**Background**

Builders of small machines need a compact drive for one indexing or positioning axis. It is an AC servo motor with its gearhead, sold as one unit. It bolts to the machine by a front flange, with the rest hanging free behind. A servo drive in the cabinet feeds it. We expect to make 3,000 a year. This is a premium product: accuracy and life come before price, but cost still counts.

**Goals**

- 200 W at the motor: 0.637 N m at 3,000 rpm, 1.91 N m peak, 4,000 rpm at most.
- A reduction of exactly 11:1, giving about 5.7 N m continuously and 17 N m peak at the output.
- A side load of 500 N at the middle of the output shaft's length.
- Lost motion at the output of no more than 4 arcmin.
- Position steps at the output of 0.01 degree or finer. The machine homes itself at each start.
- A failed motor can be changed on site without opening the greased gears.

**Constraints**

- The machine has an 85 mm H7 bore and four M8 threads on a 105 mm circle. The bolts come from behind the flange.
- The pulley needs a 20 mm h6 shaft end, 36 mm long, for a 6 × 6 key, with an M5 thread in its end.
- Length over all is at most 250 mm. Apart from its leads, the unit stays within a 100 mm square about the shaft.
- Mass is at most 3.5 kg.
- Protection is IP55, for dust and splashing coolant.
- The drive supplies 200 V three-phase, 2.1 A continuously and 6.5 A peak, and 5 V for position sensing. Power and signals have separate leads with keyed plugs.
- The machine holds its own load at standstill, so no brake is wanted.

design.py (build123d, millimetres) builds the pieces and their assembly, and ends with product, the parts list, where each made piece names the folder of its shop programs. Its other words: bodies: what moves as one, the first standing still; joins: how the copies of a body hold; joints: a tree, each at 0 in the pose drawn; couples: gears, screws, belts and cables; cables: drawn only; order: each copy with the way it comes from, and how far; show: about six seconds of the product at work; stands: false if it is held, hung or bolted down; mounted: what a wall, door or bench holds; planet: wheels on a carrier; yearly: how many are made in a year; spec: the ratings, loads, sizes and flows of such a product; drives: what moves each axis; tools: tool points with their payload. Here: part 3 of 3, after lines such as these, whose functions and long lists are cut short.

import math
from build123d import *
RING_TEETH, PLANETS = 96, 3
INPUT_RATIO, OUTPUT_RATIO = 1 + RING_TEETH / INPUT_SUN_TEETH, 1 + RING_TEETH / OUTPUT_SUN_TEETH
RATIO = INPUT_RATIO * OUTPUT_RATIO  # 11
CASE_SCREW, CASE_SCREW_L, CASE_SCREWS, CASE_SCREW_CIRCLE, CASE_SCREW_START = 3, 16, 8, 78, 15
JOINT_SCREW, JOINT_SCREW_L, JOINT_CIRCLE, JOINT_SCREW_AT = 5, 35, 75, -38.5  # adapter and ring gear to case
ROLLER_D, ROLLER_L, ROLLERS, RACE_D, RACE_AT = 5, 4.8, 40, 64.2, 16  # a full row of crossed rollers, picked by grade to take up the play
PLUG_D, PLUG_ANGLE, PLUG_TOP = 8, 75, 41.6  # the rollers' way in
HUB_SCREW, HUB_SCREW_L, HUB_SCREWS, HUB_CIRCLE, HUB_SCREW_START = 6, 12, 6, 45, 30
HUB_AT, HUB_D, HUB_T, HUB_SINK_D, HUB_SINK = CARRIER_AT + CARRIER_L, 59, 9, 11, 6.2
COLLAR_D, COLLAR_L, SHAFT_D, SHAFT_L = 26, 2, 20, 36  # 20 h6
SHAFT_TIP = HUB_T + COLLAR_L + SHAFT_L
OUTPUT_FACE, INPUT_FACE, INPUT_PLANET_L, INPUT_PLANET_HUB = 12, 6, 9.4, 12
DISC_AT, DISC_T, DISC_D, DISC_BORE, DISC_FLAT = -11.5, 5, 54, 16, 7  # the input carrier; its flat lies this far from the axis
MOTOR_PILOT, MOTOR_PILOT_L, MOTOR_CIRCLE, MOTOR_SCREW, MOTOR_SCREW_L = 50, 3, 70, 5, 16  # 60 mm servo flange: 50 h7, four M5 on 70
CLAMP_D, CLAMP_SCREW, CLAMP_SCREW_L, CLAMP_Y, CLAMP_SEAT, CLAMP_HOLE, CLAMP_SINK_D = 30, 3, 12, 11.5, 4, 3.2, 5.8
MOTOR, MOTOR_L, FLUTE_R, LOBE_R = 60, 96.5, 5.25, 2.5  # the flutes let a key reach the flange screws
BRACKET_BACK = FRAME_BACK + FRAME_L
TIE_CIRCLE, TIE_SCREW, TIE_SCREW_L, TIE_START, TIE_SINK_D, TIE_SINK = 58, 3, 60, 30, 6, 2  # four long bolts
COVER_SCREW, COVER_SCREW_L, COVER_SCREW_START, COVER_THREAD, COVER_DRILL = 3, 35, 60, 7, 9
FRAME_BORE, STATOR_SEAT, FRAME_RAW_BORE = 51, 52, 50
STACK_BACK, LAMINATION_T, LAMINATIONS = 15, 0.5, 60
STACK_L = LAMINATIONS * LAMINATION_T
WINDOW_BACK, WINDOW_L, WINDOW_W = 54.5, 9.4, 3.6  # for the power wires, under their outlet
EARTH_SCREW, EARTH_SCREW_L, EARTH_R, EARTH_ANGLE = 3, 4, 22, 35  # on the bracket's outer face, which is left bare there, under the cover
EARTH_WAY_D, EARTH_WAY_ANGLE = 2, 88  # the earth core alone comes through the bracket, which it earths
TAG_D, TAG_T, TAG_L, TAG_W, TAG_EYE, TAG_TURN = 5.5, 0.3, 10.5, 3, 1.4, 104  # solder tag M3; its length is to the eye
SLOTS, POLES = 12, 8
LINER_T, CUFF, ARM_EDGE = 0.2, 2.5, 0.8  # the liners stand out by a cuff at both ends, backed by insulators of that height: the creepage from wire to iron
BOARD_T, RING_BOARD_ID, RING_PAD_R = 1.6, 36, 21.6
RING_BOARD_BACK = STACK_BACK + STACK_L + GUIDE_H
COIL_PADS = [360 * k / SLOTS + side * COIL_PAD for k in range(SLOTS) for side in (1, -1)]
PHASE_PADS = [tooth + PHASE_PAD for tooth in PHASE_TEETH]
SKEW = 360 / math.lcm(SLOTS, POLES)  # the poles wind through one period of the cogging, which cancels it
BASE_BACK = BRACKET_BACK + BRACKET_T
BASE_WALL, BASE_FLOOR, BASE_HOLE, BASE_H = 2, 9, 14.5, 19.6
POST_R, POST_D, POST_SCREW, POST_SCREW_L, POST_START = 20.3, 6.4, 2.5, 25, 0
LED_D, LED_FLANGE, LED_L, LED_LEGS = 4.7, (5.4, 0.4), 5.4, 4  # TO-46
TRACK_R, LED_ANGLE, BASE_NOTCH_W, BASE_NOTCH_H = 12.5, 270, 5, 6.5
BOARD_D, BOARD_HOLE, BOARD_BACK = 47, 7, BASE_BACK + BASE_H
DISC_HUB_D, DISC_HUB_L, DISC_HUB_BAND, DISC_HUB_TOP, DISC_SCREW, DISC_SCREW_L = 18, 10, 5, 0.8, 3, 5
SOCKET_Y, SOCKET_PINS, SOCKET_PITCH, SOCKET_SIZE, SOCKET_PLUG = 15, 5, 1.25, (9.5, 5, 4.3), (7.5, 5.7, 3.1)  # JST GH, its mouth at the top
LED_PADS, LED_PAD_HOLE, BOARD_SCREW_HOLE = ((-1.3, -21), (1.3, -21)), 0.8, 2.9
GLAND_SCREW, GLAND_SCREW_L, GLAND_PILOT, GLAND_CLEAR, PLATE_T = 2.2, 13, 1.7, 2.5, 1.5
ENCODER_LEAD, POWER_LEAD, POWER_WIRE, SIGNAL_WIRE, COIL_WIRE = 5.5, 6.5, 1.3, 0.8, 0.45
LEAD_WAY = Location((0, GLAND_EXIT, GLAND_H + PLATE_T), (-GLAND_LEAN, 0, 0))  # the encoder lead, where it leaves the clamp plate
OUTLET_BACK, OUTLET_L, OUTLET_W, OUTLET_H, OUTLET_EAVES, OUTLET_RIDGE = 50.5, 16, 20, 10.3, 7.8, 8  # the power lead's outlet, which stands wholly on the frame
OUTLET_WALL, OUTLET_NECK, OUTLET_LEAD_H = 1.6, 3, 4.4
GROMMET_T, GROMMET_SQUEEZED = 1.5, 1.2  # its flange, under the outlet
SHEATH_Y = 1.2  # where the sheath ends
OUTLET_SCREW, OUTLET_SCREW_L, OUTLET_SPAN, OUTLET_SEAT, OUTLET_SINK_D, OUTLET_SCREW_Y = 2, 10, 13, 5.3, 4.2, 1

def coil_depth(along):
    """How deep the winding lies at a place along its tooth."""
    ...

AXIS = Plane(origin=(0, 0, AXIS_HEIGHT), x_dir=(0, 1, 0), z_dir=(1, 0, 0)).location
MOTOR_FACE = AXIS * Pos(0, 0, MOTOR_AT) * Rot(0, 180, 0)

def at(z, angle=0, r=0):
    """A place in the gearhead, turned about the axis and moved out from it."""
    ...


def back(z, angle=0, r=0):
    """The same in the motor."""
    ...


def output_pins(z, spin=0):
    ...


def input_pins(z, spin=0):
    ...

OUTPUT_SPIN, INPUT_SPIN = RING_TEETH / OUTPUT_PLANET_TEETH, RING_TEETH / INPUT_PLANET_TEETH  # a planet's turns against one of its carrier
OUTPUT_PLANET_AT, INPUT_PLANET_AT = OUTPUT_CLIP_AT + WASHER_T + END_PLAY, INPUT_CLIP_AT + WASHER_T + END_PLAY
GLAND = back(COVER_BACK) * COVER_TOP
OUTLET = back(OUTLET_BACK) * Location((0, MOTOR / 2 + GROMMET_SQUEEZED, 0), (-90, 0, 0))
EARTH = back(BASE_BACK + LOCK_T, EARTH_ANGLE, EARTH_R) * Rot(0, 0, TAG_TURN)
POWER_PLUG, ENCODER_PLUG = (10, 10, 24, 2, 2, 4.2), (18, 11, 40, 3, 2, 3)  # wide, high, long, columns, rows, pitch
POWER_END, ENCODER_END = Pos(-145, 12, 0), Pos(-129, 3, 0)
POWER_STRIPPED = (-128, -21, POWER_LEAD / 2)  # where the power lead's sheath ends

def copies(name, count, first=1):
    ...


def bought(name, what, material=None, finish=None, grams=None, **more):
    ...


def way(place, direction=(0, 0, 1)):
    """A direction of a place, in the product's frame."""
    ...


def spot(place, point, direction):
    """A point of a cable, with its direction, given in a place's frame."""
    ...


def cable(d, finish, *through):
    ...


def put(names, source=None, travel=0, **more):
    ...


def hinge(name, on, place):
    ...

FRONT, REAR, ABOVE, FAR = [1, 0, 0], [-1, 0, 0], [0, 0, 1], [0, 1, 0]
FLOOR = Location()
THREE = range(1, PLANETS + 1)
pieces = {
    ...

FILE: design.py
    **bought("Front bearing inner", "BEARING 6002"), **bought("Front bearing outer", "BEARING 6002"),
    **bought("Rear bearing inner", "BEARING 6001"), **bought("Rear bearing outer", "BEARING 6001"),
    **bought("Wave washer", "wave spring washer for bearing 6002, 31.4 x 26.5 x 0.4, 50 N", "spring steel", "bright steel", 0.7, flexible=True),
    **bought("Hub screw", f"ISO4762 M{HUB_SCREW}x{HUB_SCREW_L}", finish="blackened steel"),
    **bought("Case screw", f"ISO4762 M{CASE_SCREW}x{CASE_SCREW_L}"),
    **bought("Adapter screw", f"ISO4762 M{JOINT_SCREW}x{JOINT_SCREW_L}"),
    **bought("Motor screw", f"ISO4762 M{MOTOR_SCREW}x{MOTOR_SCREW_L}", finish="zinc steel"),
    **bought("Clamp screw", f"ISO4762 M{CLAMP_SCREW}x{CLAMP_SCREW_L}"),
    **bought("Tie bolt", f"ISO4762 M{TIE_SCREW}x{TIE_SCREW_L}"),
    **bought("Disc screw", f"ISO4026 M{DISC_SCREW}x{DISC_SCREW_L}"),
    **bought("Encoder screw", f"ISO4762 M{POST_SCREW}x{POST_SCREW_L}"),
    **bought("Outlet screw", f"ISO4762 M{OUTLET_SCREW}x{OUTLET_SCREW_L}", finish="blackened steel"),
    **bought("Cover screw", f"ISO7045 M{COVER_SCREW}x{COVER_SCREW_L}", finish="blackened steel"),
    **bought("Earth screw", f"ISO7045 M{EARTH_SCREW}x{EARTH_SCREW_L}"),
    **bought("Plate screw", f"TAPPING {GLAND_SCREW}x{GLAND_SCREW_L}"),
    **bought("Earth tag", "solder tag M3, straight", "brass, tinned", "tinned", 0.105),
    **bought("Toothed washer", "toothed lock washer DIN 6797 A 3.2", "spring steel", "zinc steel", 0.05),
    **bought("Coil", "enamelled copper wire 0.45, class F, 52 turns wound on the tooth", "copper", "copper", 6.4),
    **bought("Slot liner", "aramid insulating paper 0.2, folded slot liner", "aramid paper", "cream paper", 0.19, flexible=True),
    **bought("Slot wedge", "aramid insulating paper 0.2, folded slot wedge and phase separator", "aramid paper", "cream paper", 0.12, flexible=True),
    **bought("Magnet", f"radially oriented neodymium ring magnet N42SH, 27 x 21 x 30, {POLES} poles skewed by {SKEW:g} degrees", "neodymium", "nickel", 51),
    **bought("Code disc", "chrome-on-glass code disc 30 x 12 x 1, 2048 lines, with index and commutation tracks", "glass", "clear", 1.5),
    **bought("Encoder LED", "point-source LED for encoders, red, 20 mA, 0.08 window, TO-46 can with collimating lens", "glass", "clear", 0.3),
    **bought("Board socket", "JST GH socket SM05B-GHS-TB, 5 pins, keyed", "PA9T", "white plastic", 0.2),
    **bought("Board plug", "JST GH plug GHR-05V-S, 5 pins, keyed", "PBT", "white plastic", 0.1),
    **bought("Power plug", "keyed motor plug, 4 pins, 600 V 7 A", "PA66", "white plastic", 4),
    **bought("Encoder plug", "keyed and shielded encoder plug, 6 pins", "PBT", "black plastic", 12),
    **bought("Motor label", "blank adhesive rating label 32 x 26", "PET", "#d8d6d0 plastic", 0.12),
    **bought("Gearhead label", "blank adhesive rating label 48 x 6.5", "PET", "#b9b9bd plastic", 0.05),
}

bodies = {
    "housing": ["Case-1"],
    "output": ["Output carrier-1", "Output shaft-1", *copies("Hub screw", HUB_SCREWS), *copies("Output pin", PLANETS), *copies("Output needles", PLANETS),
               *copies("Output washer", 2 * PLANETS), *copies("Output circlip", PLANETS)],
    "carrier": ["Output sun-1", "Input carrier-1", *copies("Input pin", PLANETS), *copies("Input needles", PLANETS), *copies("Input washer", 2 * PLANETS),
                *copies("Input circlip", PLANETS), *copies("Sun bush", 2)],
    "rotor": ["Motor shaft-1", "Rotor core-1", "Magnet-1", "Front bearing inner-1", "Rear bearing inner-1", "Disc hub-1",
              "Code disc-1", "Disc screw-1", "Input sun-1", "Clamp collar-1", "Clamp screw-1", "Input bearing inner-1", "Sleeve circlip-1"],
    **{f"output planet {k}": [f"Output planet-{k}", f"Output needle cup-{k}"] for k in THREE},
    **{f"input planet {k}": [f"Input planet-{k}", f"Input needle cup-{k}"] for k in THREE},
}

LOCKED = [("Hub screw", HUB_SCREWS, "Output carrier-1"), ("Case screw", CASE_SCREWS, "Nose ring-1"), ("Adapter screw", 4, "Case-1"), ("Motor screw", 4, "Adapter-1"),
          ("Clamp screw", 1, "Clamp collar-1"), ("Tie bolt", 4, "Front bracket-1"), ("Disc screw", 1, "Disc hub-1"), ("Outlet screw", 2, "Frame-1")]
joins = [
    ["Plug pin-1", "Nose ring-1", "press"], ["Output seal-1", "Nose ring-1", "press"], ["Dowel-1", "Case-1", "press"],
    *[[f"Output pin-{k}", "Output carrier-1", "press"] for k in THREE], *[[f"Input pin-{k}", "Input carrier-1", "press"] for k in THREE],
    *[[f"{stage} needle cup-{k}", f"{stage} planet-{k}", "press"] for stage in ("Output", "Input") for k in THREE],
    *[[f"{stage} circlip-{k}", f"{stage} pin-{k}", "snap"] for stage in ("Output", "Input") for k in THREE],
    ["Output sun-1", "Input carrier-1", "press"], *[[name, "Output sun-1", "press"] for name in copies("Sun bush", 2)],
    ["Clamp collar-1", "Input sun-1", "clamp"], ["Input sun-1", "Motor shaft-1", "clamp"],
    ["Input bearing inner-1", "Input sun-1", "press"], ["Sleeve circlip-1", "Input sun-1", "snap"], ["Adapter circlip-1", "Adapter-1", "snap"],
    ["Input seal-1", "Adapter-1", "press"], ["Access plug-1", "Adapter-1", "press"], ["Grommet-1", "Frame-1", "press"],
    ["Front bearing inner-1", "Motor shaft-1", "press"], ["Rear bearing inner-1", "Motor shaft-1", "press"], ["Rotor core-1", "Motor shaft-1", "press"],
    ["Magnet-1", "Rotor core-1", "glue"],
    *[[f"Lamination-{k}", f"Lamination-{k + 1}", "glue"] for k in range(1, LAMINATIONS)],  # the strip's bonding varnish, baked in one go on a keyed mandrel
    *[[name, "Frame-1", "press"] for name in copies("Lamination", LAMINATIONS)],  # the shrink fit
    ["Insulator-1", "Lamination-1", "glue"], ["Insulator-2", f"Lamination-{LAMINATIONS}", "glue"],  # the wound stator is dipped in varnish
    *[[f"Coil-{k}", other, "glue"] for k in range(1, SLOTS + 1) for other in ("Insulator-2", f"Slot liner-{k}")],
    *[[f"Slot wedge-{k}", f"Slot liner-{k}", "glue"] for k in range(1, SLOTS + 1)],
    ["Connection ring-1", "Insulator-2", "glue"], ["Code disc-1", "Disc hub-1", "glue"], ["Encoder LED-1", "Encoder base-1", "glue"],
    # Anaerobic sealant in the plain metal joints, which carries no load and parts with a tap
    ["Loading plug-1", "Nose ring-1", "glue"], ["Rear bracket-1", "Frame-1", "glue"], ["Front bracket-1", "Frame-1", "glue"], ["Front bracket-1", "Adapter-1", "glue"],
    *[[name, part, "glue"] for screw, count, part in LOCKED for name in copies(screw, count)],  # threadlocker, which a key undoes
    ["Board socket-1", "Encoder board-1", "solder"],
    ["Board plug-1", "Board socket-1", "press"],  # it is latched, and comes out by hand
    ["Motor label-1", "Frame-1", "glue"], ["Gearhead label-1", "Case-1", "glue"],
]


def load_roller(k):
    """Roller k goes in through the plug's hole and runs round the raceway to its place."""
    angle = 360 * k / ROLLERS
    run = {"turn": {"at": list(AXIS.position), "axis": FRONT, "angle": -angle if angle <= 180 else 360 - angle}} if k else {}
    return put(f"Roller-{k + 1}", PLUG_WAY, 16, **run)


def fit_planets(stage):
    return [put(copies(f"{stage} washer", PLANETS), REAR, 20), *[put(f"@{stage} planet {k}", REAR, 40) for k in THREE],
            put(copies(f"{stage} washer", PLANETS, PLANETS + 1), REAR, 20), put(copies(f"{stage} circlip", PLANETS), REAR, 20)]


PLUG_WAY = way(at(0, PLUG_ANGLE), (1, 0, 0))
# The grommet comes on the power lead. Its cores are soldered to the connection ring through the frame's open end; the earth core is led through
# the rear bracket, and gets its tag afterwards. The cover comes on the encoder lead, whose contacts go into their plug once it is threaded.
# Before the cover shuts, the rotor is spun, and the angle left between index and back voltage is stored on the encoder's board.
order = [
    {"group": "stator", "steps": [
        put("Lamination-1"), *[put(name, REAR, 5) for name in copies("Lamination", LAMINATIONS - 1, 2)], put(copies("Slot liner", SLOTS), REAR, 38),
        put("Insulator-1", FRONT, 10), put("Insulator-2", REAR, 10), put(copies("Coil", SLOTS), in_place="wound"), put(copies("Slot wedge", SLOTS), REAR, 45),
        put("Connection ring-1", REAR, 10)]},
    {"group": "rotor", "steps": [
        put("Motor shaft-1"), put("Rotor core-1", REAR, 70), put("Magnet-1", REAR, 70), put(["Front bearing inner-1", "Front bearing outer-1"], FRONT, 42)]},
    {"group": "LED holder", "steps": [put("Encoder base-1"), put("Encoder LED-1", FRONT, 18)]},
    {"group": "disc", "steps": [put("Disc hub-1"), put("Code disc-1", REAR, 5)]},
    {"group": "board", "steps": [put("Encoder board-1"), put("Board socket-1", REAR, 8)]},
    {"group": "wound frame", "steps": [put("Frame-1"), put("@stator", REAR, 55), put("Grommet-1", ABOVE, 15)]},
    {"group": "wired cover", "steps": [
        put("Cover-1"), put("Encoder outlet-1", way(GLAND), 10), put("Clamp plate-1", way(GLAND), 10), put(copies("Plate screw", 2), way(GLAND), 18)]},
    {"group": "motor", "steps": [
        put("Front bracket-1"), put("Wave washer-1", REAR, 15), put("@rotor", REAR, 42), put("@wound frame", REAR, 80),
        put(["Rear bearing inner-1", "Rear bearing outer-1"], REAR, 30), put("Rear bracket-1", REAR, 30), put(copies("Tie bolt", 4), REAR, 78),
        put("Toothed washer-1", REAR, 10), put("Earth tag-1", REAR, 10), put("Earth screw-1", REAR, 12),
        put("@LED holder", REAR, 22), put("@disc", REAR, 18), put("@board", REAR, 10), put(copies("Encoder screw", 2), REAR, 32), put("Disc screw-1", ABOVE, 30),
        put("Gasket-1", REAR, 30), put("Board plug-1", ABOVE, 12), put("@wired cover", REAR, 30), put(copies("Cover screw", 4), REAR, 46),
        put("Power outlet-1", ABOVE, 15), put(copies("Outlet screw", 2), ABOVE, 18), put("Motor label-1", ABOVE, 15)]},
    {"group": "pinned carrier", "steps": [put("Output carrier-1"), put(copies("Output pin", PLANETS), REAR, 15)]},
    {"group": "output bearing", "steps": [
        put("Nose ring-1"), put("@pinned carrier", REAR, 28), *[load_roller(k) for k in sorted(range(ROLLERS), key=lambda k: abs(k - ROLLERS / 2))],
        put("Loading plug-1", PLUG_WAY, 12), put("Plug pin-1", REAR, 20), put("Output seal-1", FRONT, 10), put("Nose O-ring-1", REAR, 15)]},
    *[{"group": f"{stage} planet {k}", "steps": [put(f"{stage} planet-{k}"), put([f"{stage} needle cup-{k}", f"{stage} needles-{k}"], REAR, 14)]}
      for stage in ("Output", "Input") for k in THREE],
    {"group": "input stage", "steps": [put("Input carrier-1"), put("Output sun-1", FRONT, 10), put("Sun bush-1", FRONT, 8), put("Sun bush-2", REAR, 8),
                                       put(copies("Input pin", PLANETS), REAR, 10), *fit_planets("Input")]},

    {"group": "adapter", "steps": [
        put("Adapter-1"), put(["Input bearing inner-1", "Input bearing outer-1"], FRONT, 22), put("Adapter circlip-1", FRONT, 15), put("Input sun-1", FRONT, 40),
        put("Sleeve circlip-1", REAR, 22), put("Input seal-1", REAR, 20), put("Clamp collar-1", REAR, 15)]},
    {"group": "ring", "steps": [put("Ring gear-1"), put("Ring O-ring-1", FRONT, 22), put("Ring O-ring-2", REAR, 8)]},
    put("Case-1"), put("Dowel-1", REAR, 15), put("@output bearing", FRONT, 18), put(copies("Case screw", CASE_SCREWS), REAR, 35), put("@ring", REAR, 30),
    *fit_planets("Output"), put("@input stage", REAR, 32), put("@adapter", REAR, 20), put(copies("Adapter screw", 4), REAR, 55),
    put("@motor", REAR, 35), put(copies("Motor screw", 4), REAR, 105), put("Clamp screw-1", FAR, 55), put("Access plug-1", FAR, 12),
    put("Output shaft-1", FRONT, 10), put(copies("Hub screw", HUB_SCREWS), FRONT, 60), put("Gearhead label-1", ABOVE, 5), put(["Power plug-1", "Encoder plug-1"], FAR, 60),
]


def phase_wire(x, angle, colour):
    """From the power lead's sheath, down through the frame's window, and along the connection ring's rim to its pad."""
    level, side = RING_BOARD_BACK + BOARD_T + POWER_WIRE / 2, 1 if angle > 90 else -1
    rim = [spot(back(level, (angle + 90) / 2), (RING_PAD_R + 2, 0, 0), (0, side, 0))] if abs(angle - 90) > 30 else []
    return cable(POWER_WIRE, colour, *wire_from_outlet(x), *rim, spot(back(level, angle), (RING_PAD_R, 0, 0), (-0.6, side, 0)))


def earth_wire(x, colour):
    """From the frame's window through the rear bracket, and over in a bow to its tag."""
    bend = 4.6
    return cable(POWER_WIRE, colour, *wire_from_outlet(x), *[spot(back(z, EARTH_WAY_ANGLE, EARTH_R), (0, 0, 0), (0, 0, 1)) for z in (BRACKET_BACK + 0.3, BASE_BACK + 1)],
                 spot(back(BASE_BACK + 1 + bend, EARTH_WAY_ANGLE - math.degrees(bend / EARTH_R), EARTH_R), (0, 0, 0), (0, -1, 0)), spot(EARTH, (TAG_L, 0, TAG_T), (0, 0, -1)))


def wire_from_outlet(x):
    """A core, from inside the sheath at the outlet's neck to the inner end of the grommet."""
    lead, bend = MOTOR / 2 + GROMMET_SQUEEZED + OUTLET_LEAD_H, 4.6
    return [spot(MOTOR_FACE, (x, lead, OUTLET_BACK - OUTLET_L / 2 + OUTLET_NECK), (0, 0, 1)), spot(MOTOR_FACE, (x, lead, WINDOW_BACK - bend), (0, 0, 1)),
            spot(MOTOR_FACE, (x, lead - bend, WINDOW_BACK), (0, -1, 0)), spot(MOTOR_FACE, (x, STATOR_SEAT / 2 + 1, WINDOW_BACK), (0, -1, 0))]


def plug_wire(x, z, colour):
    """From the power lead's stripped end into its plug."""
    return cable(POWER_WIRE, colour, spot(Pos(*POWER_STRIPPED), (x / 2, x / 2, z / 2), (-1, 0.9, 0)),
                 spot(POWER_END, (x, 0, POWER_PLUG[1] / 2 + z), (0, 1, 0)))


def signal_wire(k, colour):
    """From the encoder lead's sheath, past the board's rim, into the board's plug."""
    x, rim, bend, level = k * SOCKET_PITCH, BOARD_D / 2 + 1.5, 3.5, BOARD_BACK + BOARD_T + SOCKET_SIZE[2] / 2
    return cable(SIGNAL_WIRE, colour, spot(GLAND * LEAD_WAY, (k, 0, -10), (0, 0, -1)), spot(MOTOR_FACE, (x, rim, level - 2 * bend), (0, 0, 1)),
                 spot(MOTOR_FACE, (x, rim, level - bend), (0, 0, 1)), spot(MOTOR_FACE, (x, rim - bend, level), (0, -1, 0)),
                 spot(MOTOR_FACE, (x, SOCKET_Y + SOCKET_PLUG[1] / 2, level), (0, -1, 0)))


def led_wire(pad, colour):
    (x, y), level, bend = pad, BASE_BACK + BASE_FLOOR - LED_LEGS, 3
    return cable(0.6, colour, spot(MOTOR_FACE, (x, -TRACK_R - 0.3, level), (0, -1, 0)), spot(MOTOR_FACE, (x, y + bend, level), (0, -1, 0)),
                 spot(MOTOR_FACE, (x, y, level + bend), (0, 0, 1)), spot(MOTOR_FACE, (x, y, BOARD_BACK), (0, 0, 1)))


def coil_end(angle):
    """From a coil's head straight back through its pad; the connection ring joins the coils."""
    head = STACK_BACK + STACK_L + CUFF + coil_depth(RING_PAD_R)
    return cable(COIL_WIRE, "copper", *[spot(back(z, angle), (RING_PAD_R, 0, 0), (0, 0, 1)) for z in (head, RING_BOARD_BACK + BOARD_T)])


# Supply: both rails come from a servo drive in the machine's cabinet, with a fuse and the stop button's contactor ahead of it.
# The drive limits the current and trips on overload. There is no brake and no fan; the heat leaves through the frame and the flange.
#   200 V three-phase, 2.1 A rated, 6.5 A peak: power plug (7 A) - power lead, 4 x 0.5 mm2 - connection ring - four coils in series a phase - star point.
#   Earth: power plug - power lead - tag and screw of its own on the rear bracket, under the cover.
#   5 V, 0.15 A: encoder plug - shielded encoder lead - board plug - encoder board, which feeds the LED and answers on one RS-485 pair.
cables = [
    cable(POWER_LEAD, "black rubber", spot(OUTLET, (0, SHEATH_Y, OUTLET_LEAD_H), (0, 1, 0)), spot(OUTLET, (0, OUTLET_L / 2 + 1, OUTLET_LEAD_H), (0, 1, 0)),
          spot(FLOOR, (-78, 7.5, 81.5), (0.9, 1, 0)), spot(FLOOR, (-70, 27, 77), (0.1, 1, -0.5)), spot(FLOOR, (-70, 46, 48), (0, 0, -1)), spot(FLOOR, (-70, 46, 32), (0, 0, -1)),
          spot(FLOOR, (-70, 17, POWER_LEAD / 2), (0, -1, 0)), spot(FLOOR, (-72, -2, POWER_LEAD / 2), (-0.2, -1, 0)), spot(FLOOR, (-85, -23, POWER_LEAD / 2), (-1, -0.8, 0)),
          spot(FLOOR, (-105, -29.5, POWER_LEAD / 2), (-1, 0, 0)), spot(FLOOR, POWER_STRIPPED, (-1, 0.9, 0))),
    cable(ENCODER_LEAD, "black rubber", spot(GLAND * LEAD_WAY, (0, 0, -10), (0, 0, 1)), spot(GLAND * LEAD_WAY, (0, 0, 0), (0, 0, 1)),
          spot(FLOOR, (-103, 2.5, 92.3), (1, 0.42, -0.03)), spot(FLOOR, (-89, 17, 83.5), (0.45, 1, -0.85)), spot(FLOOR, (-85, 33, 68), (0.1, 1, -1.2)), spot(FLOOR, (-83, 41, 45), (0, 0, -1)),
          spot(FLOOR, (-82, 41, 29), (0, 0, -1)), spot(FLOOR, (-82, 15, ENCODER_LEAD / 2), (0, -1, 0)), spot(FLOOR, (-82, 2, ENCODER_LEAD / 2), (0, -1, 0)),
          spot(FLOOR, (-106, -21, ENCODER_LEAD / 2), (-1, 0, 0)), spot(FLOOR, (-123, -13, 3.5), (-1, 1.1, 0.1)), spot(ENCODER_END, (0, 0, ENCODER_PLUG[1] / 2 - 0.5), (0, 1, 0.05))),
    *[phase_wire(x, angle, colour) for x, angle, colour in zip((-2.1, -0.7, 2.1), PHASE_PADS, ("red plastic", "white plastic", "blue plastic"))],
    earth_wire(0.7, "green plastic"),
    *[plug_wire(x * POWER_PLUG[5] / 2, z * POWER_PLUG[5] / 2, colour)
      for x, z, colour in ((1, 1, "red plastic"), (1, -1, "white plastic"), (-1, -1, "blue plastic"), (-1, 1, "#9aa52c plastic"))],
    *[signal_wire(k - 2, colour) for k, colour in enumerate(("red plastic", "black plastic", "blue plastic", "white plastic", "green plastic"))],
    *[led_wire(pad, colour) for pad, colour in zip(LED_PADS, ("red plastic", "black plastic"))],
    *[coil_end(angle) for angle in COIL_PADS],
]

MOTOR_TORQUE, MOTOR_PEAK, MOTOR_RPM, EFFICIENCY = 0.637, 1.91, 4000, 0.82  # rated at 3000 rpm; the gearhead allows 4000
product = {
    "name": "200 W AC servo gearmotor, 11:1",
    "yearly": 3000,
    "pieces": pieces,
    "bodies": bodies,
    "joins": joins,
    "joints": [hinge("output", "housing", at(RACE_AT)), hinge("carrier", "housing", at(DISC_AT)), hinge("rotor", "housing", back(STACK_BACK)),
               *[hinge(f"output planet {k}", "output", place) for k, place in zip(THREE, output_pins(OUTPUT_PLANET_AT + OUTPUT_FACE / 2))],
               *[hinge(f"input planet {k}", "carrier", place) for k, place in zip(THREE, input_pins(INPUT_PLANET_AT + INPUT_PLANET_L / 2))]],
    "couples": [{"follows": "carrier", "drive": "output", "ratio": OUTPUT_RATIO, "between": ["Output sun-1", "Output planet-1"], "planet": True},
                {"follows": "rotor", "drive": "carrier", "ratio": INPUT_RATIO, "between": ["Input sun-1", "Input planet-1"], "planet": True},
                *[{"follows": f"output planet {k}", "drive": "output", "ratio": -OUTPUT_SPIN, "between": [f"Output planet-{k}", "Ring gear-1"], "planet": True} for k in THREE],
                *[{"follows": f"input planet {k}", "drive": "carrier", "ratio": -INPUT_SPIN, "between": [f"Input planet-{k}", "Ring gear-1"], "planet": True} for k in THREE]],
    "drives": [{"joint": "output", "by": [f"Lamination-{LAMINATIONS // 2}", "Magnet-1"], "rated": round(MOTOR_TORQUE * RATIO * EFFICIENCY, 1),
                "peak": round(MOTOR_PEAK * RATIO * EFFICIENCY, 1), "speed": round(6 * MOTOR_RPM / RATIO), "brake": False}],
    "tools": [{"on": "Output shaft-1", "at": list(at(HUB_AT + SHAFT_TIP - SHAFT_L / 2).position), "payload_kg": 50}],
    "cables": cables,
    "order": order,
    "show": [{"move": {"output": 90}, "seconds": 1.2}, {"move": {"output": 180}, "seconds": 1.2}, {"move": {"output": 540}, "seconds": 2, "steady": True},
             {"move": {"output": 360}, "seconds": 1.6}],
    "stands": False,
    "mounted": ["Case-1"],
    "spec": {"grams": 3000, "size": [224.5, None, None], "volts": 200, "watts": 200, "ip": 55,  # the mass is an estimate: 1.1 kg of motor and about 2 kg of gearhead
             "mates": [["Case-1", "PCD 105"], ["Output shaft-1", "M5"]],
             "loads": [{"joint": "output", "newton_metres": 17}, {"on": "Output shaft-1", "newtons": 500, "way": [0, 0, -1], "at": list(at(HUB_AT + SHAFT_TIP - SHAFT_L / 2).position)}]},
}
